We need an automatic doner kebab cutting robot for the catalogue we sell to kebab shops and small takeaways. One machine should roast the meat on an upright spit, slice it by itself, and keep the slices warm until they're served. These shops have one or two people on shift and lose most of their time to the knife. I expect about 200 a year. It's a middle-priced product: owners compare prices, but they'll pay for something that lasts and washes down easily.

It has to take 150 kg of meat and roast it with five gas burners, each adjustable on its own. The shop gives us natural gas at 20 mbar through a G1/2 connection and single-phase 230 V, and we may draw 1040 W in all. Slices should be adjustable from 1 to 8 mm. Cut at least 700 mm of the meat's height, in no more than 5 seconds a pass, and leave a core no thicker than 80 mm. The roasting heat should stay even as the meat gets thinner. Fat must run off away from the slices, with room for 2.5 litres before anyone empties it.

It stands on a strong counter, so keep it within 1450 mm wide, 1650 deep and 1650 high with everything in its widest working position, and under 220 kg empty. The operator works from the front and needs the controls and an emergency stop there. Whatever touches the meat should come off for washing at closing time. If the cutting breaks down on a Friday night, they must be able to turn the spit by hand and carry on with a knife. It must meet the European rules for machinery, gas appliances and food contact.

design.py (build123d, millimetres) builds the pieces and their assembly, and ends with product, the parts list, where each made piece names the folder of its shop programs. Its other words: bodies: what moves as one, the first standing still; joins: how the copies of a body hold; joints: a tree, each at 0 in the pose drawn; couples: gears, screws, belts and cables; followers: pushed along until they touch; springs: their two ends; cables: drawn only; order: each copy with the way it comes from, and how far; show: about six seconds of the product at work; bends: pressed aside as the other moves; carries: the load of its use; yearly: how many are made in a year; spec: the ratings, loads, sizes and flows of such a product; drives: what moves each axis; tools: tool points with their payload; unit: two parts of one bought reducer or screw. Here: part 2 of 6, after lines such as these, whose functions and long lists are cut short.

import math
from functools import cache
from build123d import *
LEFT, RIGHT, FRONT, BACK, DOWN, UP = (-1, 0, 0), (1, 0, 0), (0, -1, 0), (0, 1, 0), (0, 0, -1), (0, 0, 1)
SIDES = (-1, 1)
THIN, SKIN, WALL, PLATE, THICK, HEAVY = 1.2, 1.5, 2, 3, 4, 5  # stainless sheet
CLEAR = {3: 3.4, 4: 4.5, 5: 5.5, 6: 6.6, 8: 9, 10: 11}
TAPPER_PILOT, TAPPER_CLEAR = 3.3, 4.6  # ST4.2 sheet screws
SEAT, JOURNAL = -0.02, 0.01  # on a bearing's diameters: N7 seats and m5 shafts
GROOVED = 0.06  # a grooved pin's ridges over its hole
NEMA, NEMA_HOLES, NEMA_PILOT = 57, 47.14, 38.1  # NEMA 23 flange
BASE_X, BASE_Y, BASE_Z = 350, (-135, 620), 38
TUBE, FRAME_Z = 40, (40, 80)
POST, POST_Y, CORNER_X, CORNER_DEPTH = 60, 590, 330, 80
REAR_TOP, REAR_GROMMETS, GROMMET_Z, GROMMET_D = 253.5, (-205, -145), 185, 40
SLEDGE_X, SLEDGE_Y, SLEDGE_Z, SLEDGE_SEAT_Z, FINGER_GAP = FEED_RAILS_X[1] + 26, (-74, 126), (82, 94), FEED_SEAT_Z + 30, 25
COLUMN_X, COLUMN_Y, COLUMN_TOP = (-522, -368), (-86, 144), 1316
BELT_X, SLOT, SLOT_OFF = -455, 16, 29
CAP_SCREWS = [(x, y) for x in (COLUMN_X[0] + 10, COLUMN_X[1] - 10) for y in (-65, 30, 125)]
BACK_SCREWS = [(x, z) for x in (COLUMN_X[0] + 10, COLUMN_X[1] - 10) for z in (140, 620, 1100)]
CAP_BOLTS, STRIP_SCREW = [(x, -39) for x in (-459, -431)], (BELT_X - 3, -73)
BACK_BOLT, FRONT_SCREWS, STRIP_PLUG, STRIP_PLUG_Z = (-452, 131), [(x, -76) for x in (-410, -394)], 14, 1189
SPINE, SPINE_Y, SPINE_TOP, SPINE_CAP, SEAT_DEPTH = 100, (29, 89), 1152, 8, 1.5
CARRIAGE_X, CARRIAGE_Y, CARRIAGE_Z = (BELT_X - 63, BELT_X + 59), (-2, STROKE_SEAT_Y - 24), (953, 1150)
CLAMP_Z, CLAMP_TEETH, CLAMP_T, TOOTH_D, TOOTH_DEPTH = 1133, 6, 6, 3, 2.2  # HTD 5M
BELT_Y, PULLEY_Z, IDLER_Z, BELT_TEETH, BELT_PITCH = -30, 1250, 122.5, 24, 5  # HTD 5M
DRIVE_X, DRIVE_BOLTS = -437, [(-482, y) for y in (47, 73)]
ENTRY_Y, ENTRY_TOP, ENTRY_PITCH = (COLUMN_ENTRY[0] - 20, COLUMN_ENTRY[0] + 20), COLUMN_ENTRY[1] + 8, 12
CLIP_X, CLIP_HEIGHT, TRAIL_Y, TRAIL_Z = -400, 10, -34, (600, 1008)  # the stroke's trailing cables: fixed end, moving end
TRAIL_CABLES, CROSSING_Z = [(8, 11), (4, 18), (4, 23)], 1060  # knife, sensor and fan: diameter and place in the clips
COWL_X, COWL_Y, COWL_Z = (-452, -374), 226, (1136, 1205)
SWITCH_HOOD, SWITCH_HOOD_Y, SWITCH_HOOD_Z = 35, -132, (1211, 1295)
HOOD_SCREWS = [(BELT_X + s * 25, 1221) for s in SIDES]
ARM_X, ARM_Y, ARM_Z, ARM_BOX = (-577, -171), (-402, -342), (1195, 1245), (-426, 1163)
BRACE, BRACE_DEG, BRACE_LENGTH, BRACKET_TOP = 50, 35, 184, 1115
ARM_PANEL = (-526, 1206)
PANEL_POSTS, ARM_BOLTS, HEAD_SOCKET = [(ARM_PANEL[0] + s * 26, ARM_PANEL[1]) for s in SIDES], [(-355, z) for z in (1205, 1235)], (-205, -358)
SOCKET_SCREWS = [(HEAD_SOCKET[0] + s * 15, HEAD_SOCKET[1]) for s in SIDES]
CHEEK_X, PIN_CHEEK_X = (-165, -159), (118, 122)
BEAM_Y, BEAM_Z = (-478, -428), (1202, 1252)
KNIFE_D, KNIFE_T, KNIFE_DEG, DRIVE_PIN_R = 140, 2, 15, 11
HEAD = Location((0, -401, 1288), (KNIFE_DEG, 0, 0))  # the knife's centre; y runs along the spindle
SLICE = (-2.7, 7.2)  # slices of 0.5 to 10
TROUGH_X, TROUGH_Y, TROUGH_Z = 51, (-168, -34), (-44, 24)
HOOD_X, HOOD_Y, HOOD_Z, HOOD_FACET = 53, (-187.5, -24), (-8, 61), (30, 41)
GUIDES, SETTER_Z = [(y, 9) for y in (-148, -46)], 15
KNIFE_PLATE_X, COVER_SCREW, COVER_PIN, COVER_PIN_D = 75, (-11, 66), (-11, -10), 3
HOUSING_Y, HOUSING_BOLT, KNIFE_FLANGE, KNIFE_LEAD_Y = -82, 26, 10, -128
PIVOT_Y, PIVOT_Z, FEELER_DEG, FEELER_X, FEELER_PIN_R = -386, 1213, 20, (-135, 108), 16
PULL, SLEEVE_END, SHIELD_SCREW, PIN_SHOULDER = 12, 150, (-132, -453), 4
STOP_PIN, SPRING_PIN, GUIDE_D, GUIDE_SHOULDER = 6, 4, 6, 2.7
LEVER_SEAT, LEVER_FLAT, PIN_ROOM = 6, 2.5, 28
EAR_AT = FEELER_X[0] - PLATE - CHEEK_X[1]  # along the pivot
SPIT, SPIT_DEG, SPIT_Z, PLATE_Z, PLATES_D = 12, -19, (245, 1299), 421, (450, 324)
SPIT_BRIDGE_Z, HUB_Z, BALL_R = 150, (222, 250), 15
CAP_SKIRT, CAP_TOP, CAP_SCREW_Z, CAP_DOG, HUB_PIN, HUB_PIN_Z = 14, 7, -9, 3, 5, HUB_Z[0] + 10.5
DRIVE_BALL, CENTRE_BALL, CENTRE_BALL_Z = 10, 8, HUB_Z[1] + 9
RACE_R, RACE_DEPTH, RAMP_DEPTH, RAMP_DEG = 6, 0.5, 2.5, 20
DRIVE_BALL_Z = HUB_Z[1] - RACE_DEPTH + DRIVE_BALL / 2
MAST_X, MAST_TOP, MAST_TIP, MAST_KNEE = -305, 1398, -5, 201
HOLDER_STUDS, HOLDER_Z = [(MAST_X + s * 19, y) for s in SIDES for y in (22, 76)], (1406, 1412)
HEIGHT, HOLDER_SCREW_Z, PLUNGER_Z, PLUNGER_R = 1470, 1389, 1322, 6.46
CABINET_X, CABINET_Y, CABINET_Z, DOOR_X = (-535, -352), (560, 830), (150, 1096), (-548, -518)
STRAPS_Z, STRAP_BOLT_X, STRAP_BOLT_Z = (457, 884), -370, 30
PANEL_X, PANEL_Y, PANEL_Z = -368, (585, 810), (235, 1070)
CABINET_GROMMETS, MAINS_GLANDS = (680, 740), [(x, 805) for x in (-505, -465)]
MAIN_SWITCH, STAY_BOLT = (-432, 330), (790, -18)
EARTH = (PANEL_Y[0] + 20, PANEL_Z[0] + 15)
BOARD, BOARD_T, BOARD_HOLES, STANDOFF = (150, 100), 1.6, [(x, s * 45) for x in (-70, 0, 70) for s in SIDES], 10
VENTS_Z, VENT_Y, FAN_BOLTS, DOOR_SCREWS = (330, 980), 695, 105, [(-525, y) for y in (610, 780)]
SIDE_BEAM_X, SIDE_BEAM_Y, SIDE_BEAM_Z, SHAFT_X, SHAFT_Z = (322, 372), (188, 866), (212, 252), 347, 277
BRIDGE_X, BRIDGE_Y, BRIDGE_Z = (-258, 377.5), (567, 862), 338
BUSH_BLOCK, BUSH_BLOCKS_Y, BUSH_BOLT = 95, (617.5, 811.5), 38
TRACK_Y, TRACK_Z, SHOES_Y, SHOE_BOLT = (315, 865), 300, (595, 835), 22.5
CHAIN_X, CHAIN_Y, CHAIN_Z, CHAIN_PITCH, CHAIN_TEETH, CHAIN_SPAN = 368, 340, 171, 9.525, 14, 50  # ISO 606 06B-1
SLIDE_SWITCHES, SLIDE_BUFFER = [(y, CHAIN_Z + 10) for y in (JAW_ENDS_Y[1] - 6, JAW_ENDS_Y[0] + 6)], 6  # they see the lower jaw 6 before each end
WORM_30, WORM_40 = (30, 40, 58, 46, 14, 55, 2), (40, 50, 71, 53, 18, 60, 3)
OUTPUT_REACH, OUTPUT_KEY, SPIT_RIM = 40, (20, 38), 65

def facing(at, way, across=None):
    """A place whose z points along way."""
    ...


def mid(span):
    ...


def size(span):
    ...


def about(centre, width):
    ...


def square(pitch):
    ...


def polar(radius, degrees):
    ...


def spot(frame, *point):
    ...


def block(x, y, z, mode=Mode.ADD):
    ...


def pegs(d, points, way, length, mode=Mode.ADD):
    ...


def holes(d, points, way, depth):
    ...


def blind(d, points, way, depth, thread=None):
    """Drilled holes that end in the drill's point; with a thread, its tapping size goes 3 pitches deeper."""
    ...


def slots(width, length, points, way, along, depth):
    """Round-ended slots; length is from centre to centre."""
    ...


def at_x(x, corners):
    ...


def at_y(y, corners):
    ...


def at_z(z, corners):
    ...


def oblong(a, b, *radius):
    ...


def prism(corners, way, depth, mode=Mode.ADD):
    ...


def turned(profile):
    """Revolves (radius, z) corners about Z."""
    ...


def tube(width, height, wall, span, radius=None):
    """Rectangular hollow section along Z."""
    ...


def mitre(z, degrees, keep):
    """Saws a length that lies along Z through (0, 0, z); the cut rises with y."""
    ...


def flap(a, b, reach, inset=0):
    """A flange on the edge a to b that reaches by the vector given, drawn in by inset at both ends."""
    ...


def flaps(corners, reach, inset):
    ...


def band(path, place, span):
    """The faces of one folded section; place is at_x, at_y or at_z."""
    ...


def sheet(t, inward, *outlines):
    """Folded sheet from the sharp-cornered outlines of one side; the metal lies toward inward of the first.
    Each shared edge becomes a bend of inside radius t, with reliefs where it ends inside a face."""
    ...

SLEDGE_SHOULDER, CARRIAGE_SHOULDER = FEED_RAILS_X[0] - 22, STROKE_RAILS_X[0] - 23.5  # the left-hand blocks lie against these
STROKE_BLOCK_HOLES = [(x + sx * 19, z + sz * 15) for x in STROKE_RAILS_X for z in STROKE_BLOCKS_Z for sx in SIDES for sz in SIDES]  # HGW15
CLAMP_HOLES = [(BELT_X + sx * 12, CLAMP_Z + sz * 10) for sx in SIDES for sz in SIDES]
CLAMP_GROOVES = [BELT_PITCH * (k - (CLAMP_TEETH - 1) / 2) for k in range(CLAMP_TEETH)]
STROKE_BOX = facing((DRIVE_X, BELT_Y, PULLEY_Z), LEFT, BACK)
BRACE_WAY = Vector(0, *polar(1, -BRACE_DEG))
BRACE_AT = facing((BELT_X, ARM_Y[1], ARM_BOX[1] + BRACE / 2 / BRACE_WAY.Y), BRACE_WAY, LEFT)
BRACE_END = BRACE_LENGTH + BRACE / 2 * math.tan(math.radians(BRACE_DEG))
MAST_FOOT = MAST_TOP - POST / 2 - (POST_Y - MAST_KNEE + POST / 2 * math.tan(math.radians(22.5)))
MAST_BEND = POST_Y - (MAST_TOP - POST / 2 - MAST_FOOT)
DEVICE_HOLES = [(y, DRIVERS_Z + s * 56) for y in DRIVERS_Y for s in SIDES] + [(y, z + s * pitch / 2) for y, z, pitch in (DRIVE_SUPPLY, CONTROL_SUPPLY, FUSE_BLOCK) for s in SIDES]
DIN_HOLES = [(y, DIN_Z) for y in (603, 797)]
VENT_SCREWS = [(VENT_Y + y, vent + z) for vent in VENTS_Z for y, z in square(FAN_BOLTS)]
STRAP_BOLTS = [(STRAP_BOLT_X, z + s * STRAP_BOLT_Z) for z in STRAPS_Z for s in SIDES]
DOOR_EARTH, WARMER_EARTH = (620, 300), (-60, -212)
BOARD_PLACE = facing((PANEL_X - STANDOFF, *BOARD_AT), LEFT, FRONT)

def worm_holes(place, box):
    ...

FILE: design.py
def make_drive_bracket():
    t, foot, stop = HEAVY, SPINE_TOP + SPINE_CAP, CARRIAGE_Z[1] + 3  # its nose is the carriage's upper stop
    front, back = SPINE_Y[0] + 4, SPINE_Y[1] - 4
    upright = [(front, foot), (back, foot), (back, foot + 50, 10), (BELT_Y + 32, COLUMN_TOP - 8), (BELT_Y - 36, COLUMN_TOP - 8, 5), (BELT_Y - 36, 1205, 10),
               (-12, 1195, 5), (-8, stop, 2), (12, stop, 2), (16, foot + 25, 4), (front, foot + 25)]
    with BuildPart() as p:
        sheet(t, LEFT, at_x(DRIVE_X, upright), flap((DRIVE_X, front, foot), (DRIVE_X, back, foot), (-60, 0, 0)))
        holes(CLEAR[6], worm_holes(STROKE_BOX, WORM_30), LEFT, t)
        holes(WORM_30[5] + 0.2, [STROKE_BOX.position], LEFT, t)
        holes(CLEAR[8], at_z(foot, DRIVE_BOLTS), UP, t)
    return p.part


def make_cap_block():
    with BuildPart() as p:
        prism(at_z(0, oblong((CAP_BOLTS[0][0] - 10, CAP_BOLTS[1][0] + 10), about(CAP_BOLTS[0][1], 20), 3)), DOWN, 8)
        holes(6, at_z(0, CAP_BOLTS), DOWN, 8)
    return p.part


def make_back_lug():
    with BuildPart() as p:
        prism(at_z(0, oblong(about(BACK_BOLT[0], 20), (BACK_BOLT[1] - 10, COLUMN_Y[1]))), DOWN, 6)
        holes(6, [(*BACK_BOLT, 0)], DOWN, 6)
    return p.part


def column_skin(side, notch=(), *tabs):
    x, (front, back), height = COLUMN_X[side > 0], COLUMN_Y, (SLEDGE_Z[1], COLUMN_TOP)
    wall = at_x(x, oblong((front, back), height))
    slot_edge, lip = BELT_X + side * (SLOT_OFF + SLOT / 2), (-side * 16, 0, 0)
    foot = [wall[0], *at_x(x, notch), wall[1]]
    sheet(SKIN, (-side, 0, 0), foot + wall[2:], flap(wall[0], wall[3], (slot_edge - x, 0, 0)), flap(wall[1], wall[2], lip),
          *[flap(a, b, lip, SKIN + 0.5) for a, b in zip(foot[::4], foot[1::4])], flap(wall[3], wall[2], lip, SKIN + 0.5), *tabs)
    mine = lambda points: [c for c in points if abs(c[0] - x) < 20]
    holes(TAPPER_PILOT, at_z(height[0], mine(CAP_SCREWS)), UP, size(height))
    holes(TAPPER_PILOT, at_y(back, mine(BACK_SCREWS)), FRONT, SKIN)


def make_right_skin():
    with BuildPart() as p:
        notch = [(ENTRY_Y[0], SLEDGE_Z[1]), (ENTRY_Y[0], ENTRY_TOP), (ENTRY_Y[1], ENTRY_TOP), (ENTRY_Y[1], SLEDGE_Z[1])]  # lifts off the cables
        column_skin(1, notch, flap(*[(x, COLUMN_Y[0], COLUMN_TOP) for x in (BELT_X + SLOT_OFF + SLOT / 2, COLUMN_X[1] - 18)], (0, 17, 0)))
        holes(TAPPER_PILOT, at_z(COLUMN_TOP, FRONT_SCREWS), DOWN, SKIN)
        prism(at_y(COLUMN_Y[1], oblong((COLUMN_X[1] - 20, COLUMN_X[1] - 10), about(PULLEY_Z - WORM_30[0], 66), 2)), FRONT, SKIN, Mode.SUBTRACT)  # clears the motor
    return p.part


def make_left_skin():
    with BuildPart() as p:
        column_skin(-1)
    return p.part


def make_middle_strip():
    half, y, tab = SLOT_OFF - SLOT / 2, COLUMN_Y[0], about(STRIP_SCREW[0], 20)
    with BuildPart() as p:
        sheet(THICK, BACK, at_y(y, oblong(about(BELT_X, 2 * half), (SLEDGE_Z[1], COLUMN_TOP))),
              *[flap((tab[0], y, z), (tab[1], y, z), (0, 20, 0)) for z in (SLEDGE_Z[1], COLUMN_TOP)])
        holes(4, [(*STRIP_SCREW, SLEDGE_Z[1])], UP, COLUMN_TOP)
        prism(at_y(y, oblong(about(BELT_X, STRIP_PLUG), about(STRIP_PLUG_Z, STRIP_PLUG))), BACK, THICK, Mode.SUBTRACT)
    return p.part


def make_slot_seal():
    with BuildPart() as p:  # narrows a slot to less than a finger; it doesn't rub on the bracket
        block((-5, 5), (0, 12), (0, 1080))
    return p.part


def make_column_back():
    with BuildPart() as p:
        prism(at_y(0, oblong(COLUMN_X, (SLEDGE_Z[1], COLUMN_TOP), 2)), BACK, SKIN)
        holes(TAPPER_CLEAR, at_y(0, BACK_SCREWS), BACK, SKIN)
        holes(12, [(mid(COWL_X), 0, mid(COWL_Z) - 10)], BACK, SKIN)
        prism(at_y(0, oblong(about(DRIVE_X + WORM_30[2] / 2, 62), about(PULLEY_Z - WORM_30[0], 66), 5)), BACK, SKIN, Mode.SUBTRACT)
    return p.part


def make_column_cap():
    with BuildPart() as p:
        prism(at_z(0, oblong(COLUMN_X, (COLUMN_Y[0], COLUMN_Y[1] + SKIN), 3)), UP, PLATE)
        holes(TAPPER_CLEAR, at_z(0, CAP_SCREWS + FRONT_SCREWS + [STRIP_SCREW]), UP, PLATE)
        holes(CLEAR[6], at_z(0, CAP_BOLTS + [BACK_BOLT]), UP, PLATE)
    return p.part


COWL_SIDE = [(COLUMN_Y[1] + SKIN, COWL_Z[0]), (COWL_Y, COWL_Z[0]), (COWL_Y, COWL_Z[1]), (COLUMN_Y[1] + SKIN, COLUMN_TOP)]


def make_motor_cowl():
    with BuildPart() as p:
        sheet(THIN, UP, *band([*COWL_SIDE[:3], (COWL_SIDE[3][0] + 1, COLUMN_TOP - 1)], at_x, (COWL_X[0] + THIN, COWL_X[1] - THIN)))
        holes(36, [(mid(COWL_X), COWL_Y, mid(COWL_Z))], FRONT, THIN)
        holes(TAPPER_PILOT, [(mid(COWL_X) + s * 16, COWL_Y, mid(COWL_Z) + s * 16) for s in SIDES], FRONT, THIN)
    return p.part


def make_cowl_cheek():
    with BuildPart() as p:
        prism(at_x(0, COWL_SIDE), RIGHT, THIN)
    return p.part


def make_pulley_hood():
    x, root, face, (low, high) = about(BELT_X, 2 * SWITCH_HOOD), COLUMN_Y[0], SWITCH_HOOD_Y, SWITCH_HOOD_Z
    front = at_y(face, oblong(x, SWITCH_HOOD_Z))
    cheeks = [at_x(side, [(face, low), (root, low), (root, COLUMN_TOP - 1), (face, high - 1)]) for side in x]
    with BuildPart() as p:
        sheet(THIN, BACK, front, *cheeks, flap(front[2], front[3], (0, root - face - 1.5, COLUMN_TOP - high - 1), THIN + 0.5))
        holes(TAPPER_CLEAR, at_y(face, HOOD_SCREWS), BACK, THIN)
    return p.part


def make_hood_bracket():
    z, front = SWITCH_HOOD_Z[0], SWITCH_HOOD_Y + THIN
    floor = at_z(z, oblong(about(BELT_X, 2 * SWITCH_HOOD - 6), (front, COLUMN_Y[0])))
    with BuildPart() as p:
        sheet(SKIN, UP, floor, flap(floor[0], floor[1], (0, 0, 18)), flap(floor[2], floor[3], (0, 0, 18), 13))
        holes(TAPPER_PILOT, at_y(front, HOOD_SCREWS), BACK, SKIN)
    return p.part


# ---------------------------------------------------------------- carriage and arm


def make_carriage_plate(seat=True):
    """The blocks' seat is milled after welding."""
    (front, back), t = CARRIAGE_Y, size(CARRIAGE_Y) + SEAT_DEPTH
    with BuildPart() as p:
        prism(at_y(front, oblong(CARRIAGE_X, CARRIAGE_Z, 4)), BACK, t)
        if seat:
            block((CARRIAGE_SHOULDER, CARRIAGE_X[1]), (back, front + t), CARRIAGE_Z, Mode.SUBTRACT)
            holes(4, at_y(front, STROKE_BLOCK_HOLES + CLAMP_HOLES), BACK, t)
    return p.part


def bracket_nose():
    """The bracket's front, from its top at the column over the brace's seat to its foot."""
    seat, up = spot(BRACE_AT, 0, 0, BRACE_END), Vector(0, *polar(1, 90 - BRACE_DEG))
    top, low = seat + up * (BRACKET_TOP - seat.Z) / up.Z, seat - up * (BRACE / 2 + 7)
    return [(COLUMN_Y[0] - 4, BRACKET_TOP), (top.Y, top.Z), (low.Y, low.Z), (COLUMN_Y[0] - 16, CARRIAGE_Z[0])]


def bracket_side():
    prism(at_x(0, [(CARRIAGE_Y[0], BRACKET_TOP), *bracket_nose()[1:], (CARRIAGE_Y[0], CARRIAGE_Z[0])]), RIGHT, THICK)


def make_bracket_side():
    with BuildPart() as p:
        bracket_side()
        slots(16, 28, [(0, TRAIL_Y, CROSSING_Z)], RIGHT, UP, THICK)  # cable way
    return p.part


def make_left_bracket_side():
    with BuildPart() as p:
        bracket_side()
        prism(at_x(0, oblong((COLUMN_Y[0] - 44, TRAIL_Y), about(CROSSING_Z, 30), 6)), RIGHT, THICK, Mode.SUBTRACT)  # the cables pass the column's slot in this window
    return p.part


def make_bracket_nose():
    with BuildPart() as p:
        sheet(WALL, DOWN, *band(bracket_nose(), at_x, about(BELT_X, 2 * SLOT_OFF - THICK)))
        holes(36, [spot(BRACE_AT, 0, 0, BRACE_END)], BRACE_WAY, WALL)
    return p.part


def belt_plate(t):
    prism(at_y(0, oblong((-18, 18), about(0, CLAMP_TEETH * BELT_PITCH), 2)), FRONT, t)


def make_belt_pad():
    with BuildPart() as p:  # squeezes the belt into the clamp
        belt_plate(8)
        holes(CLEAR[4], [(x - BELT_X, 0, z - CLAMP_Z) for x, z in CLAMP_HOLES], FRONT, 8)
    return p.part


def make_belt_clamp(grooves=True):
    """Six of the belt's teeth lie in its grooves."""
    with BuildPart() as p:
        belt_plate(CLAMP_T)
        holes(CLEAR[4], [(x - BELT_X, 0, z - CLAMP_Z) for x, z in CLAMP_HOLES], FRONT, CLAMP_T)
        if grooves:
            slots(TOOTH_D, 2 * TOOTH_DEPTH - TOOTH_D, [(-18, 0, z) for z in CLAMP_GROOVES], RIGHT, BACK, 36)
    return p.part


def make_brace():
    with BuildPart() as p:
        tube(BRACE, BRACE, WALL, (-BRACE, BRACE_END))
        mitre(0, -BRACE_DEG, Keep.TOP)
    return p.part


def arm_underside():
    return [(ARM_X[0], ARM_BOX[1] + 13), (ARM_X[0] + 26, ARM_BOX[1]), ARM_BOX, (ARM_BOX[0], ARM_Z[0]), (ARM_X[1], ARM_Z[0])]


def make_arm():
    side = [(ARM_X[0], ARM_Z[1]), *arm_underside(), (ARM_X[1], ARM_Z[1])]
    with BuildPart() as p:
        sheet(WALL, DOWN, at_z(ARM_Z[1], oblong(ARM_X, ARM_Y)), at_y(ARM_Y[0], side))
        prism(at_y(ARM_Y[0], oblong(about(ARM_PANEL[0], 66), about(ARM_PANEL[1], 46), 5)), BACK, WALL, Mode.SUBTRACT)  # the hand hole behind the panel
    return p.part


def make_arm_back():
    with BuildPart() as p:
        prism(at_y(0, [(ARM_X[0], ARM_Z[1] - WALL), *arm_underside(), (ARM_X[1], ARM_Z[1] - WALL)]), FRONT, WALL)
        holes(36, [(BELT_X, 0, BRACE_AT.position.Z), (ARM_PANEL[0], 0, ARM_PANEL[1])], FRONT, WALL)
        holes(CLEAR[4], at_y(0, PANEL_POSTS), FRONT, WALL)
        holes(TAPPER_PILOT, [(ARM_PANEL[0] + s * 16, 0, ARM_PANEL[1] + s * 16) for s in SIDES], FRONT, WALL)
    return p.part


def make_arm_floor():
    with BuildPart() as p:
        sheet(WALL, RIGHT, *band([(ARM_X[0], ARM_Z[1] - 1.6 * WALL), *arm_underside()], at_y, (ARM_Y[0] + WALL + 0.2, ARM_Y[1] - WALL)))
        holes(16.4, [(*HEAD_SOCKET, ARM_Z[0])], UP, WALL)
        holes(TAPPER_PILOT, at_z(ARM_Z[0], SOCKET_SCREWS), UP, WALL)
    return p.part


def make_arm_panel():
    with BuildPart() as p:
        prism(at_y(0, oblong((-39, 39), (-29, 29), 8)), FRONT, 1)
    return p.part


def make_panel_post():
    length = size(ARM_Y) - WALL
    with BuildPart() as p:
        pegs(8, [(0, 0, 0)], UP, length)
        blind(4, [(0, 0, length)], DOWN, 10, 0.7)
    return p.part


def make_arm_end():
    t = CHEEK_X[0] - ARM_X[1]
    with BuildPart() as p:
        prism(at_x(0, oblong(ARM_Y, ARM_Z, 2)), RIGHT, t)
        holes(22.3, [(0, PIVOT_Y, PIVOT_Z)], RIGHT, t)
        holes(6, at_x(0, ARM_BOLTS), RIGHT, t)
    return p.part


# ---------------------------------------------------------------- cradle, feeler and shield


def make_left_cheek():
    t = size(CHEEK_X)
    with BuildPart() as p:
        prism(at_x(0, [(BEAM_Y[0], BEAM_Z[0], 2), (BEAM_Y[1], BEAM_Z[0]), (ARM_Y[0] - 8, ARM_Z[0]), (ARM_Y[1], ARM_Z[0], 4), (ARM_Y[1], ARM_Z[1], 4),
                       (ARM_Y[0] - 8, ARM_Z[1]), (BEAM_Y[1], BEAM_Z[1]), (BEAM_Y[0], BEAM_Z[1], 2)]), RIGHT, t)
        holes(20, [(0, PIVOT_Y, PIVOT_Z)], RIGHT, t)
        holes(STOP_PIN, [(0, PIVOT_Y - FEELER_PIN_R, PIVOT_Z)], RIGHT, t)
        holes(CLEAR[6], at_x(0, ARM_BOLTS), RIGHT, t)
    return p.part


def make_right_cheek():
    with BuildPart() as p:
        prism(at_x(0, oblong((BEAM_Y[0], PIVOT_Y + 16), (BEAM_Z[0] - 4, BEAM_Z[1]), 4)), RIGHT, size(PIN_CHEEK_X))
        holes(14, [(0, PIVOT_Y, PIVOT_Z)], RIGHT, size(PIN_CHEEK_X))  # M14 x 1
    return p.part


def make_left_beam():
    with BuildPart() as p:
        tube(size(BEAM_Y), size(BEAM_Z), WALL, (CHEEK_X[1], -TROUGH_X - PLATE))
        holes(4, [(0, -size(BEAM_Z) / 2, SHIELD_SCREW[0])], BACK, WALL)
    return p.part


def make_right_beam():
    with BuildPart() as p:
        tube(size(BEAM_Y), size(BEAM_Z), WALL, (TROUGH_X + PLATE, PIN_CHEEK_X[0]))
    return p.part


def make_beam_cap():
    """Shuts a beam's end, and laps up the trough's side to just under the hood."""
    front, back = [tuple(spot(HEAD, 0, y, HOOD_Z[0] - 2))[1:] for y in (-82, TROUGH_Y[1] - 1)]
    with BuildPart() as p:
        prism(at_x(0, [(BEAM_Y[0], BEAM_Z[0], 3), (BEAM_Y[1], BEAM_Z[0], 3), (BEAM_Y[1], BEAM_Z[1]), (*back, 2), (BEAM_Y[0], front[1], 2)]), RIGHT, PLATE)
    return p.part


def make_trough():
    floor = at_z(TROUGH_Z[0], oblong((-TROUGH_X, TROUGH_X), TROUGH_Y))
    _, right, _, left = flaps(floor, (0, 0, size(TROUGH_Z)), HEAVY + 0.3)
    with BuildPart() as p:
        sheet(HEAVY, UP, floor, right, left, flap(floor[0], floor[1], (0, 0, size(TROUGH_Z) + 4), HEAVY + 0.3))
        holes(4, at_x(-TROUGH_X, GUIDES), RIGHT, 2 * TROUGH_X)
        holes(10.2, [(0, TROUGH_Y[0], SETTER_Z)], BACK, HEAVY)
        slots(24, 12, [(0, KNIFE_LEAD_Y, TROUGH_Z[0])], UP, BACK, HEAVY)  # drains it, and passes the motor's plug
    return p.part


def make_setter_nut():
    with BuildPart() as p:
        turned([(3, -3), (4.7, -3), (5, -2.7), (5, 0), (7, 0), (7, 6.5), (6.5, 7), (3, 7)])  # M6
    return p.part


def make_splash_shield():
    y, x, left, knee, low, top = BEAM_Y[0] - SKIN - 1, PIN_CHEEK_X[1] + SKIN, -145, 1160, 1138, BEAM_Z[1]  # low leaves a stroke of 710 over the meat plates
    front = [(left, knee), (x, knee), (x, top), (TROUGH_X + 7, top), (TROUGH_X + 7, 1198, 3), (38, 1198, 3), (38, 1186, 4), (-38, 1186, 4), (-38, 1198, 3), (left, 1198)]
    fin = [(y, top), (y, knee), (y + 8, low), (-393, low), (-357, low + 32, 10), (-357, 1322, 20), (-364, 1341), (-405, 1341)]
    with BuildPart() as p:
        sheet(SKIN, BACK, at_y(y, front), at_x(x, fin), flap((left, y, knee), (x - SKIN - 0.3, y, knee), (0, 8, low - knee)),
              flap((x, *fin[-1]), (x, *fin[-2][:2]), (-10, 0, 8), 2))
        holes(14.4, [(x, PIVOT_Y, PIVOT_Z)], LEFT, SKIN)
    return p.part


def make_shield_pad():
    with BuildPart() as p:  # gives the shield's thumbscrew enough thread
        prism(at_z(0, oblong(about(0, 20), about(0, 20), 2)), DOWN, THICK)
        holes(4, [(0, 0, 0)], DOWN, THICK)
    return p.part


def make_shield_clip():
    z = BEAM_Z[0] - THICK
    with BuildPart() as p:
        sheet(SKIN, BACK, *band([(BEAM_Y[0] - 1, 1170), (BEAM_Y[0] - 1, z), (SHIELD_SCREW[1] + 10, z)], at_x, about(SHIELD_SCREW[0], 22)))
        holes(CLEAR[4], [(*SHIELD_SCREW, z)], DOWN, SKIN)
    return p.part


def make_feeler_bar():
    with BuildPart() as p:  # its upper edge lies on the pivot's axis
        prism(at_y(0, [(FEELER_X[0], -30), (FEELER_X[1], -30), (FEELER_X[1], -6), (FEELER_X[1] - 8, -6), (FEELER_X[1] - 14, 0), (FEELER_X[0] + 21, 0), (FEELER_X[0] + 15, -9), (FEELER_X[0], -9)]), FRONT, PLATE)
    return p.part


def make_pin_ear():
    with BuildPart() as p:
        prism(at_x(0, [(0, -30), (10, -5, 6), (10, 10, 8), (-10, 10, 8), (-10, -30, 3)]), RIGHT, PLATE)
        holes(8, [(0, 0, 0)], RIGHT, PLATE)
    return p.part


def make_drive_ear():
    """It hangs on the lever's pin, and the knurled nut clamps it; the slot lets it drop off the pivot."""
    up = polar(1, 90 - FEELER_DEG)
    with BuildPart() as p:
        prism(at_x(0, [(0, -30), (10, -5, 6), (10, 9, 2), (-10, 9, 8), (-10, -30, 3)]), RIGHT, PLATE)
        slots(LEVER_SEAT + 0.2, 20, [(0, 10 * up[0], 10 * up[1])], RIGHT, (0, *up), PLATE)
        holes(SPRING_PIN + 0.2, [(0, *polar(FEELER_PIN_R, 270 - FEELER_DEG))], RIGHT, PLATE)
    return p.part


def make_feeler_lever():
    """It stays on the pivot with spring and stop. The arc slot lets it swing 40 degrees on the stop pin."""
    with BuildPart() as p:
        prism(at_x(0, [(7, -10, 4), (7, 12, 4), (-24, 12, 8), (-22, -22, 6), (0, -23, 4)]), LEFT, HEAVY)
        with BuildSketch(Plane.YZ):
            with BuildLine():
                swing = CenterArc((0, 0), FEELER_PIN_R, 180 - FEELER_DEG, 2 * FEELER_DEG)
            SlotArc(swing, STOP_PIN + 0.3)
        extrude(amount=-HEAVY, mode=Mode.SUBTRACT)
        holes(LEVER_SEAT, [(0, 0, 0)], LEFT, HEAVY)
        holes(SPRING_PIN, [(0, *polar(FEELER_PIN_R, 270 - FEELER_DEG))], LEFT, HEAVY)
        holes(3, [(-HEAVY / 2, 0, 12)], DOWN, 12)
    return p.part


def make_feeler_pivot():
    """Origin at the cheek's inner face; a DIN 471 groove, the lever's seat and an M4 end."""
    journal, seat = (8 + JOURNAL / 2) / 2, LEVER_SEAT / 2 - 0.015  # half the fit, for a thin ring
    shoulder, neck, end = EAR_AT - HEAVY, EAR_AT + PLATE - 1.3, EAR_AT + PLATE + 9
    with BuildPart() as p:
        turned([(0, -30), (3, -30), (3, -33), (3.6, -33), (journal, -32.3), (journal, -26.9), (3.8, -26.9), (3.8, -26), (journal, -26), (journal, 0), (5, 0), (5, 0.2), (7, 0.2), (7, 2),
                (4, 2), (4, shoulder), (seat, shoulder), (seat, neck), (1.5, neck), (1.5, neck + 1.2), (2, neck + 1.2), (2, end - 0.5), (1.5, end), (0, end)])
        block((-5, 5), (LEVER_FLAT, 5), (shoulder + 0.5, neck), Mode.SUBTRACT)
    return p.part


def make_pivot_sleeve():
    seat = (16 + SEAT / 2) / 2  # half the fit, for a thin ring
    with BuildPart() as p:  # two 688 bearings and the angle sensor
        turned([(8.3, 0), (9.7, 0), (9.98, -0.5), (9.98, -6), (11, -6), (11, -50.5), (10.5, -51), (8.3, -51), (8.05, -50.5), (8.05, -27), (seat, -26.5), (seat, -21), (6.5, -21), (6.5, -5), (seat, -5), (seat, -0.3)])
        holes(3, [(11, 0, -43)], LEFT, 4)
    return p.part


SPRING_R, SPRING_WIRE, SPRING_LEG, SPRING_COILS, SPRING_PITCH = 5.8, 1.5, 18, 5.44, 1.6
SPRING_LEANS = [math.degrees(math.asin((SPRING_R + (pin + GROOVED + SPRING_WIRE) / 2) / FEELER_PIN_R)) for pin in (STOP_PIN, SPRING_PIN)]
SPRING_LEGS = [(180 + SPRING_LEANS[0], -1), (270 - SPRING_LEANS[1], 1)]


def make_feeler_spring():
    """A torsion spring whose legs bear on the stop pin and on the lever's pin."""
    with BuildPart() as p:
        turned(oblong(about(SPRING_R, SPRING_WIRE), (-SPRING_WIRE / 2, SPRING_COILS * SPRING_PITCH + SPRING_WIRE / 2)))
        for k, (angle, side) in enumerate(SPRING_LEGS):
            pegs(SPRING_WIRE - 0.02, [(*polar(SPRING_R, angle + side * 90), k * SPRING_COILS * SPRING_PITCH)], polar(1, angle), SPRING_LEG)
    return p.part


def make_pin_sleeve():
    end = SLEEVE_END - PIN_CHEEK_X[0]
    with BuildPart() as p:  # M14 x 1 spigot
        turned([(5, 0), (6.4, 0), (7, 0.6), (7, 4), (6.2, 4), (6.2, 5.5), (10, 5.5), (10, end - 0.8), (9.2, end), (3.05, end), (3.05, PIN_ROOM), (5, PIN_ROOM)])
        holes(3, [(*polar(10.8, 45 * k), end) for k in range(8)], DOWN, 20)  # flutes, to turn it by hand
    return p.part


def make_pull_pin():
    with BuildPart() as p:  # origin as its sleeve's; M6 end
        turned([(0, -12), (3, -12), (3.96, -10.5), (3.96, -6.7), (4.92, -6.7), (4.92, PIN_SHOULDER), (3.7, PIN_SHOULDER), (3.7, PIN_ROOM - PULL), (3, PIN_ROOM - PULL), (3, 55.4), (2.4, 56), (0, 56)])
    return p.part


PIN_SPRING = dict(wire=0.8, outer=9.4, active_coils=9, free_length=30, fitted_length=PIN_ROOM - PIN_SHOULDER)


def make_pin_spring():
    with BuildPart() as p:
        turned(oblong((PIN_SPRING["outer"] / 2 - PIN_SPRING["wire"], PIN_SPRING["outer"] / 2), (0, PIN_SPRING["fitted_length"])))
    return p.part


# ---------------------------------------------------------------- cutting unit


def hood_section():
    half = [(HOOD_X, HOOD_Z[0]), (HOOD_X, HOOD_FACET[1]), (HOOD_FACET[0], HOOD_Z[1])]
    return half + [(-x, z) for x, z in half[::-1]]


def make_motor_hood():
    with BuildPart() as p:
        sheet(SKIN, LEFT, *band(hood_section(), at_y, HOOD_Y))
        slots(GUIDE_D + 0.3, size(SLICE) - 0.3, [(-HOOD_X, y - mid(SLICE), z) for y, z in GUIDES], RIGHT, BACK, 2 * HOOD_X)
    return p.part


def make_hood_end():
    with BuildPart() as p:
        prism(at_y(0, [(*c, 3) for c in hood_section()]), FRONT, WALL)
        holes(8.2, [(0, 0, SETTER_Z)], FRONT, WALL)
        holes(4, [(20, 0, SETTER_Z - 9)], FRONT, WALL)
    return p.part


def make_knife_plate():
    y = HOOD_Y[1]
    with BuildPart() as p:
        sheet(THICK, BACK, at_y(y, oblong((-KNIFE_PLATE_X, KNIFE_PLATE_X), (-32, 88))), *[flap((s * KNIFE_PLATE_X, y, -32), (s * KNIFE_PLATE_X, y, 88), (0, 21, 0)) for s in SIDES])
        holes(36.2, [(0, y, 0)], BACK, THICK)
        holes(CLEAR[4], at_y(y, [polar(HOUSING_BOLT, a) for a in (90, 200, 340)]), BACK, THICK)
        holes(4, [(-KNIFE_PLATE_X, *COVER_SCREW)], RIGHT, 2 * KNIFE_PLATE_X)
        holes(COVER_PIN_D, [(-KNIFE_PLATE_X, *COVER_PIN)], RIGHT, 2 * KNIFE_PLATE_X)
    return p.part


def make_knife_cover():
    x, y, (low, top) = KNIFE_PLATE_X + THIN, 6.2, (-26, 100)
    face = at_y(y, oblong((-x, x), (low, top)))
    sides = [at_x(s * x, [(y, low), (y, top - 1.5), (-14, top - 1.5, 6), (-26, 78, 6), (-26, low + 4, 4), (-8, low)]) for s in SIDES]
    with BuildPart() as p:
        sheet(THIN, FRONT, face, *sides, flap(face[2], face[3], (0, -22, 0), THIN + 0.3))
        holes(CLEAR[4], [(-x, *COVER_SCREW)], RIGHT, 2 * x)
        slots(COVER_PIN_D + 0.6, 20, [(-x, COVER_PIN[0] - 10, COVER_PIN[1])], RIGHT, BACK, 2 * x)
    return p.part


def make_thumbscrew():
    with BuildPart() as p:
        turned([(0, -6), (1.5, -6), (2, -5.5), (2, -1.2), (1.5, -1.2), (1.5, 0), (5, 0), (5, 5), (10, 5), (10, 10), (9, 11), (0, 11)])  # M4
    return p.part


def make_guide_screw():
    with BuildPart() as p:  # M4; the shoulder runs in the hood's slot
        turned([(0, -6), (1.5, -6), (2, -5.5), (2, -1.1), (1.5, -1.1), (1.5, 0), (GUIDE_D / 2, 0), (GUIDE_D / 2, GUIDE_SHOULDER), (5.5, GUIDE_SHOULDER), (5.5, 4.8), (5, 5.3), (0, 5.3)])
        block((-6, 6), (-0.5, 0.5), (4.1, 5.3), Mode.SUBTRACT)
    return p.part


def make_thickness_screw():
    with BuildPart() as p:  # M6; origin at the hood end's outer face
        turned([(0, -33), (2.4, -33), (3, -32.4), (3, -6.5), (2.3, -6.5), (2.3, -4.5), (4, -4.5), (4, -2.9), (3, -2.9), (3, -2.15), (4, -2.15), (4, 0), (6, 0), (6, 9), (10, 9), (10, 15), (9, 16), (0, 16)])
    return p.part


def make_spindle_housing():
    """Along the spindle from the knife's face: a 16 x 28 seal, two 6001 bearings and a NEMA 23 flange."""
    face, seat = HOOD_Y[1], (28 + SEAT) / 2
    with BuildPart() as p:
        turned([(14.5, face + 2.5), (17.5, face + 2.5), (18, face + 2), (18, face), (37.5, face), (38, face - 0.5), (38, HOUSING_Y + 0.5), (37.5, HOUSING_Y), (NEMA_PILOT / 2 + 0.05, HOUSING_Y),
                (NEMA_PILOT / 2 + 0.05, -64), (14.5, -64), (seat, -63.5), (seat, -51), (12, -51), (12, -41), (seat, -41), (seat, face + 2)])
        blind(4, at_z(face, [polar(HOUSING_BOLT, -a) for a in (90, 200, 340)]), DOWN, 10, 0.7)
        blind(4, at_z(HOUSING_Y, square(NEMA_HOLES)), UP, 10, 0.7)
        holes(8, [(0, 38, -72)], FRONT, 22)  # the key reaches the set screw here
    return p.part


def make_spindle():
    """With a DIN 471 groove. A rod in one of the flange's cross holes holds it while the knife is changed."""
    journal, flange = (12 + JOURNAL) / 2, -KNIFE_T - KNIFE_FLANGE
    with BuildPart() as p:
        turned([(0, -0.2), (5.7, -0.2), (5.98, -0.5), (5.98, -KNIFE_T), (16.5, -KNIFE_T), (17, -2.5), (17, flange), (8, flange), (8, -32.5), (7.5, -33), (journal, -33),
                (journal, -59), (5.75, -59), (5.75, -60.1), (journal, -60.1), (journal, -78), (5.5, -79), (3.175, -79), (3.175, -65), (0, -63.2)])
        blind(6, [(0, 0, -0.2)], DOWN, 12, 1)
        holes(4, [(DRIVE_PIN_R, 0, -KNIFE_T)], DOWN, KNIFE_FLANGE)
        holes(3, [(0, 6, -72)], FRONT, 4)
        for s in SIDES:
            blind(5, [(0, s * 17, flange + KNIFE_FLANGE / 2)], (0, -s, 0), 10)
    return p.part


KNIFE_BEVEL, KNIFE_BORE = 8, 12


def make_knife(bevel=KNIFE_BEVEL, stock=0):
    """Both faces and the bore are ground after hardening; stock is what the blank has more on each."""
    bore, front, back = KNIFE_BORE / 2 - stock, stock, -KNIFE_T - stock
    with BuildPart() as p:
        turned([(bore, front), (KNIFE_D / 2, front), (KNIFE_D / 2 - bevel, back), (bore, back)])
        holes(4.4, [(DRIVE_PIN_R, 0, front)], DOWN, front - back)
    return p.part


def make_knife_screw():
    with BuildPart() as p:  # M6
        turned([(0, -9), (2.4, -9), (3, -8.4), (3, -1.6), (2.3, -1.6), (2.3, 0), (10, 0), (10, 2), (8.5, 3.2), (0, 3.2)])
        block((-11, 11), (-1, 1), (1.7, 3.2), Mode.SUBTRACT)
    return p.part


# ---------------------------------------------------------------- spit, its drive and the mast

KEY_Z, SHAFT_FOOT = (90, 130), SPIT_BRIDGE_Z - THICK - WORM_40[2]


def make_spit_housing():
    """Its rim reaches through the bridge, and is centred on the gearbox's spigot."""
    seat, bore, rim = (47 + SEAT) / 2, WORM_40[5] / 2 + 0.015, 0.5 - THICK
    with BuildPart() as p:  # a 6005 bearing below, a 32005 bearing and a 32 x 47 seal above
        turned([(24, 0), (bore, 0), (bore, rim + 0.4), (bore + 0.4, rim), (SPIT_RIM / 2 - 0.4, rim), (SPIT_RIM / 2, rim + 0.4), (SPIT_RIM / 2, 0), (47.5, 0), (48, 0.5), (48, 8),
                (29, 8), (29, 69), (28, 70), (24, 70), (seat, 69.5), (seat, 46), (20.5, 46), (20.5, 12), (seat, 12), (seat, 0.5)])
        holes(CLEAR[6], at_z(0, square(WORM_40[3])), UP, 8)
    return p.part


def make_spit_shaft():
    low, top, journal = SHAFT_FOOT + 0.3, HUB_Z[0] + 18, (25 + JOURNAL) / 2
    with BuildPart() as p:
        turned([(0, low), (8.5, low), (8.99, low + 0.5), (8.99, 146.3), (12, 146.3), (journal, 146.8), (journal, 211), (16, 211), (16, HUB_Z[0] - 0.5), (15.5, HUB_Z[0]),
                (9.95, HUB_Z[0]), (9.95, top - 0.5), (9.45, top), (0, top)])
        blind(8, [(0, 0, low)], UP, 16, 1.25)
        slots(6, size(KEY_Z) - 6, [(0, 9, mid(KEY_Z))], FRONT, UP, 3.5)  # DIN 6885 key, 6 x 6
        holes(HUB_PIN, [(0, -10, HUB_PIN_Z)], BACK, 20)
    return p.part


def make_shaft_washer():
    with BuildPart() as p:
        turned(oblong((4.5, 13), (-PLATE, 0)))
    return p.part


def ramp(side):
    """The middle of a ramp's round section: it leaves the race, is deepest a quarter turn from the set screws' seats, and rises again."""
    z = size(HUB_Z) - RACE_DEPTH + RACE_R
    return Edge.make_three_point_arc(*[(*polar(side * BALL_R, angle), z - drop) for angle, drop in ((RAMP_DEG, 0), (90, RAMP_DEPTH), (180 - RAMP_DEG, 0))])


def make_hub():
    """Its top and neck are hardened. With the cap's set screws out, a quarter turn of the cap lets the drive balls down the ramps; turned on or back, it lifts them again."""
    top, neck = size(HUB_Z), 20.93
    with BuildPart() as p:
        turned([(10.5, 0), (24, 0), (25, 1), (25, top - CAP_SKIRT), (neck + 0.6, top - CAP_SKIRT), (neck, top - CAP_SKIRT + 0.6), (neck, top - 1), (neck - 1, top), (0, top), (0, 19), (9, 19), (10, 18), (10, 0.5)])
        for s in SIDES:
            blind(4.1, [(s * neck, 0, top + CAP_SCREW_Z)], (-s, 0, 0), CAP_DOG + 0.5)  # seats for the cap's set screws
            with Locations(facing(ramp(s).arc_center, ramp(s).normal())):
                Torus(ramp(s).radius, RACE_R, mode=Mode.SUBTRACT)
        with Locations((0, 0, top - RACE_DEPTH + RACE_R)):
            Torus(BALL_R, RACE_R, mode=Mode.SUBTRACT)
        holes(HUB_PIN, [(0, -25, HUB_PIN_Z - HUB_Z[0])], BACK, 50)
    return p.part


CONE_SEAT = CENTRE_BALL / 2 / math.sin(math.radians(59))  # from a ball's centre to the point of the drilled cone in which it lies

def make_hub_cap():
    """Hardened. The drive balls go in from below, and the narrow mouths of their holes keep them in."""
    pocket, point = CENTRE_BALL / 2 + 0.025, CENTRE_BALL_Z - HUB_Z[1] - CONE_SEAT
    with BuildPart() as p:  # origin on the hub's top
        turned([(21, 0.8 - CAP_SKIRT), (21.6, 0.2 - CAP_SKIRT), (25, 0.2 - CAP_SKIRT), (25, CAP_TOP - 1.5), (23.5, CAP_TOP), (7.5, CAP_TOP), (5, CAP_TOP + 3),
                (pocket, CAP_TOP + 3), (pocket, point + 0.6 * pocket), (0, point), (0, 0), (20.2, 0), (21, -0.8)])
        blind(DRIVE_BALL + 0.2, [(s * BALL_R, 0, 0) for s in SIDES], UP, CAP_TOP - 1)
        holes(DRIVE_BALL - 0.5, [(s * BALL_R, 0, 0) for s in SIDES], UP, CAP_TOP)
        holes(6, [(-25, 0, CAP_SCREW_Z)], RIGHT, 50)
        holes(5, [(0, -25, CAP_SCREW_Z)], BACK, 50)  # for a DIN 1810 B pin spanner
    return p.part


SEAT_TOP, SEAT_ROOF, INSERT_D, INSERT_Z = 30, 25, 46, HUB_Z[1] + CAP_TOP + 1
INSERT_T, INSERT_GROOVE, SEAT_PINS = SPIT_Z[0] + SEAT_ROOF - INSERT_Z, DRIVE_BALL_Z + DRIVE_BALL / 2 - INSERT_Z, [(0, s * 15) for s in SIDES]


def make_spit_seat():
    pocket, step = INSERT_D / 2 + 0.05, SEAT_ROOF - INSERT_T + 1
    with BuildPart() as p:
        turned([(27, 0), (29.5, 0), (30, 0.5), (30, SEAT_TOP - 5), (27.9, SEAT_TOP - 5), (27.9, SEAT_TOP - 0.5), (27.4, SEAT_TOP), (0, SEAT_TOP), (0, SEAT_ROOF), (pocket, SEAT_ROOF),
                (pocket, step + 0.5), (pocket + 0.5, step), (25.4, step), (25.4, 4)])
        holes(4, at_z(SEAT_TOP, SEAT_PINS), DOWN, SEAT_TOP - SEAT_ROOF)
    return p.part


def make_seat_insert():
    """Hardened. Its round groove sits on the drive balls, its cone on the centre ball."""
    r, point = INSERT_D / 2, CENTRE_BALL_Z + CONE_SEAT - INSERT_Z
    with BuildPart() as p:
        turned([(8, 0), (r - 0.5, 0), (r, 0.5), (r, INSERT_T - 0.5), (r - 0.5, INSERT_T), (0, INSERT_T), (0, point), (8, point - 4.8)])
        holes(DRIVE_BALL, [(-r, 0, INSERT_GROOVE - DRIVE_BALL / 2)], RIGHT, INSERT_D)
        blind(4, at_z(INSERT_T, SEAT_PINS), DOWN, 8)
    return p.part


def make_spit_tube():
    with BuildPart() as p:
        turned(oblong((28, 30), (0, PLATE_Z - 5 - SPIT_Z[0] - SEAT_TOP + 5)))
    return p.part


def make_spit_flange():
    """Shuts the tube against fat and rinsing water. The gap round the bar vents the tube's seams, and is welded last."""
    with BuildPart() as p:
        pegs(150, [(0, 0, 0)], DOWN, 5)
        block(about(0, SPIT + 0.4), about(0, SPIT + 0.4), (-5, 0), Mode.SUBTRACT)
    return p.part


def make_spit_bar():
    length = size(SPIT_Z) - SEAT_TOP
    with BuildPart() as p:
        block(about(0, SPIT), about(0, SPIT), (0, length))
        holes(5, [(0, -SPIT / 2, length - 11)], BACK, SPIT)
    return p.part


def make_spit_tip():
    with BuildPart() as p:
        turned([(0, 0), (6, 0), (6, 2), (3.95, 5), (3.95, 33), (1, 38), (0, 38)])
    return p.part


def meat_plate(d):
    pegs(d, [(0, 0, 0)], UP, PLATE)
    block((-SPIT / 2 - 0.4, d), about(0, SPIT + 0.8), (0, PLATE), Mode.SUBTRACT)
    holes(6, [(*polar(d / 2 - 18, 175), 0)], UP, PLATE)


def make_large_plate():
    with BuildPart() as p:
        meat_plate(PLATES_D[0])
    return p.part


def make_small_plate():
    with BuildPart() as p:
        meat_plate(PLATES_D[1])
    return p.part


def make_mast_post():
    with BuildPart() as p:
        tube(POST, POST, WALL, (FRAME_Z[0], MAST_FOOT + POST))
        mitre(MAST_FOOT, 22.5, Keep.BOTTOM)
    return p.part


def make_mast_slope():
    length = (POST_Y - MAST_BEND) * math.sqrt(2)
    with BuildPart() as p:
        tube(POST, POST, WALL, (-POST, length + POST))
        mitre(0, -22.5, Keep.TOP)
        mitre(length, 22.5, Keep.BOTTOM)
    return p.part


def make_mast_top():
    length = MAST_BEND - MAST_TIP - 12
    with BuildPart() as p:
        tube(POST, POST, WALL, (-POST, length + POST))
        mitre(0, -22.5, Keep.TOP)
        mitre(length, 22.5, Keep.BOTTOM)
    return p.part


def make_mast_cap():
    with BuildPart() as p:
        prism(at_z(0, oblong(about(0, POST), about(0, 64), 3)), UP, WALL)
    return p.part


def make_holder_pad():
    with BuildPart() as p:
        prism(at_z(0, oblong(about(MAST_X, POST - 4), (MAST_TIP + 8, 96), 4)), UP, HOLDER_Z[0] - MAST_TOP)
        holes(8, at_z(0, HOLDER_STUDS), UP, HOLDER_Z[0] - MAST_TOP)
    return p.part


def make_holder_plate():
    left, right = about(MAST_X, 72)
    with BuildPart() as p:
        prism(at_z(0, [(left, -14, 6), (-30, -14, 20), (0, -24, 20), (42, -6, 6), (42, 10, 6), (0, 26, 20), (-170, 40, 80), (-205, 100, 15), (left, 100, 6)]), UP, size(HOLDER_Z))
        holes(CLEAR[8], at_z(0, HOLDER_STUDS), UP, size(HOLDER_Z))
        holes(25.2, [(0, 0, 0)], UP, size(HOLDER_Z))
    return p.part


def make_stud_strip():
    rows = [y for _, y in HOLDER_STUDS[:2]]
    with BuildPart() as p:
        prism(at_z(0, oblong((-10, 10), (rows[0] - 12, rows[1] + 12), 4)), UP, WALL)
        holes(CLEAR[8], [(0, y, 0) for y in rows], UP, WALL)
    return p.part


def make_holder_sleeve():
    with BuildPart() as p:
        turned([(6.5, 1373), (12, 1373), (12.5, 1373.5), (12.5, 1435), (11.5, 1436), (6.5, 1436)])
        holes(6, [(12.5, 0, HOLDER_SCREW_Z)], LEFT, 8)
    return p.part


def make_plunger():
    with BuildPart() as p:
        turned([(0, PLUNGER_Z), (6.1, PLUNGER_Z), (PLUNGER_R, PLUNGER_Z + 0.6), (PLUNGER_R, HEIGHT - 16), (11, HEIGHT - 16), (14.5, HEIGHT - 3), (14.5, HEIGHT - 1), (13.5, HEIGHT), (0, HEIGHT)])
        blind(8.2, [(0, 0, PLUNGER_Z)], UP, 22)
        holes(10, [(0, 0, PLUNGER_Z)], UP, 12)  # takes an 8 x 10 x 12 bush
    return p.part


# ---------------------------------------------------------------- cabinet


def make_cabinet():
    (left, right), (front, back) = CABINET_X, CABINET_Y
    with BuildPart() as p:
        sheet(THIN, BACK, *band([(left, front), (right, front), (right, back), (left, back)], at_z, (CABINET_Z[0] + SKIN, CABINET_Z[1] - SKIN)))
        holes(CLEAR[8], at_y(front, STRAP_BOLTS), BACK, THIN)
        holes(GROMMET_D, [(right, y, GROMMET_Z) for y in CABINET_GROMMETS], LEFT, THIN)
        holes(CLEAR[8], [(right, STAY_BOLT[0], z + STAY_BOLT[1]) for z in STRAPS_Z], LEFT, THIN)
        holes(22.3, [(MAIN_SWITCH[0], back, MAIN_SWITCH[1])], FRONT, THIN)  # 22 mm switch
    return p.part


def cabinet_end():
    prism(at_z(0, oblong(CABINET_X, CABINET_Y, 2)), UP, SKIN)
    holes(TAPPER_PILOT, at_z(0, DOOR_SCREWS), UP, SKIN)


def make_cabinet_top():
    with BuildPart() as p:
        cabinet_end()
    return p.part


def make_cabinet_floor():
    with BuildPart() as p:
        cabinet_end()
        holes(16.4, at_z(0, MAINS_GLANDS), UP, SKIN)
    return p.part


def make_cabinet_door():
    face = at_x(DOOR_X[0], oblong((CABINET_Y[0] - 1.7, CABINET_Y[1] + 1.7), (CABINET_Z[0] - THIN, CABINET_Z[1] + THIN)))
    with BuildPart() as p:  # its corners are welded shut
        sheet(THIN, RIGHT, face, *flaps(face, (size(DOOR_X), 0, 0), THIN + 0.2))
        holes(TAPPER_CLEAR, at_z(CABINET_Z[0] - THIN, DOOR_SCREWS), UP, CABINET_Z[1])
        for z in VENTS_Z:
            prism(at_x(DOOR_X[0], oblong(about(VENT_Y, 92), about(z, 92), 2)), RIGHT, THIN, Mode.SUBTRACT)
        holes(TAPPER_PILOT, at_x(DOOR_X[0], VENT_SCREWS), RIGHT, THIN)
        holes(4, [(DOOR_X[0], *DOOR_EARTH)], RIGHT, THIN)
    return p.part


def make_cabinet_strap():
    with BuildPart() as p:
        prism(at_y(0, oblong((STRAP_BOLT_X - 14, MAST_X + POST / 2 - 4), (-46, 46), 3)), FRONT, THICK)
        holes(CLEAR[8], [(STRAP_BOLT_X, 0, s * STRAP_BOLT_Z) for s in SIDES], FRONT, THICK)
    return p.part


def make_cabinet_stay():
    wall, root, (front, back) = CABINET_X[1], POST_Y + POST / 2, about(STAY_BOLT[0], 40)
    with BuildPart() as p:
        sheet(PLATE, DOWN, at_z(0, [(wall, front), (wall, back), (wall + 20, back, 4), (MAST_X + 25, root), (MAST_X - 25, root), (wall + 8, front)]), flap((wall, front, 0), (wall, back, 0), (0, 0, -30)))
        holes(CLEAR[8], [(wall, *STAY_BOLT)], RIGHT, PLATE)
    return p.part


def make_mounting_panel():
    wall = CABINET_X[1] - THIN
    with BuildPart() as p:
        sheet(WALL, BACK, *band([(wall, PANEL_Y[0]), (PANEL_X, PANEL_Y[0]), (PANEL_X, PANEL_Y[1]), (wall, PANEL_Y[1])], at_z, PANEL_Z))
        holes(TAPPER_PILOT, at_x(PANEL_X, DEVICE_HOLES + DIN_HOLES), RIGHT, WALL)
        holes(4, [(PANEL_X, *EARTH)], RIGHT, WALL)
        holes(4.2, [spot(BOARD_PLACE, x, y, -STANDOFF) for x, y in BOARD_HOLES], RIGHT, WALL)
    return p.part


def make_main_board():
    with BuildPart() as p:
        block(about(0, BOARD[0]), about(0, BOARD[1]), (0, BOARD_T))
        holes(3.2, at_z(0, BOARD_HOLES), UP, BOARD_T)
    return p.part


# ---------------------------------------------------------------- heater slide


def make_side_beam():
    with BuildPart() as p:
        tube(size(SIDE_BEAM_X), size(SIDE_BEAM_Z), WALL, (0, size(SIDE_BEAM_Y)))
    return p.part


def make_shaft_support():
    with BuildPart() as p:
        prism(at_y(0, [(SIDE_BEAM_X[0], SIDE_BEAM_Z[0], 3), (SIDE_BEAM_X[1], SIDE_BEAM_Z[0], 3), (SIDE_BEAM_X[1], SHAFT_Z + 14, 10), (SIDE_BEAM_X[0], SHAFT_Z + 14, 10)]), BACK, 6)
        holes(CLEAR[8], [(SHAFT_X, 0, SHAFT_Z)], BACK, 6)
    return p.part


def make_slide_stop():
    with BuildPart() as p:  # the upper jaw meets its buffer, in line with the chain's pull
        block((-6, 6), (-6, 6), (BASE_X, CHAIN_X + 5))
    return p.part


def make_switch_hanger():
    (y, z), top = SLIDE_SWITCHES[0], SIDE_BEAM_Z[0]
    with BuildPart() as p:
        prism(at_x(0, [(y - 12, top), (y - 12, z - 9, 5), (y + 12, z - 9, 5), (y + 12, top)]), LEFT, WALL)
        holes(8.2, [(0, y, z)], LEFT, WALL)
    return p.part


def make_guide_shaft():
    with BuildPart() as p:
        pegs(20, [(0, 0, 0)], UP, size(SIDE_BEAM_Y))
        blind(8, [(0, 0, 0)], UP, 16, 1.25)
        blind(8, [(0, 0, size(SIDE_BEAM_Y))], DOWN, 16, 1.25)
    return p.part


def make_track():
    with BuildPart() as p:
        block((-5, 5), (-15, 15), (0, size(TRACK_Y)))
    return p.part


SHOE_WEB, SHOE_GAP = 5.5, 30.4  # leaves the welded track 1.5 sideways


def make_track_shoe():
    with BuildPart() as p:  # origin on the bridge's side
        block((-15, 0), (-20, 20), (-30, 30))
        block((-15, -SHOE_WEB), (-20, 20), about(0, SHOE_GAP), Mode.SUBTRACT)
        holes(5, [(0, 0, s * SHOE_BOLT) for s in SIDES], LEFT, 15)
    return p.part


def make_bush_block():
    top = BRIDGE_Z - PLATE - SHAFT_Z
    with BuildPart() as p:  # takes an LM20LUU bushing
        block((-24, 24), about(0, BUSH_BLOCK), (-22, top))
        holes(32, [(0, -BUSH_BLOCK / 2, 0)], BACK, 80)
        holes(24, [(0, -BUSH_BLOCK / 2, 0)], BACK, BUSH_BLOCK)
        blind(6, [(0, s * BUSH_BOLT, top) for s in SIDES], DOWN, 16, 1)
        holes(4, [(0, 0, -22)], UP, 8)  # set screw for the bushing
    return p.part
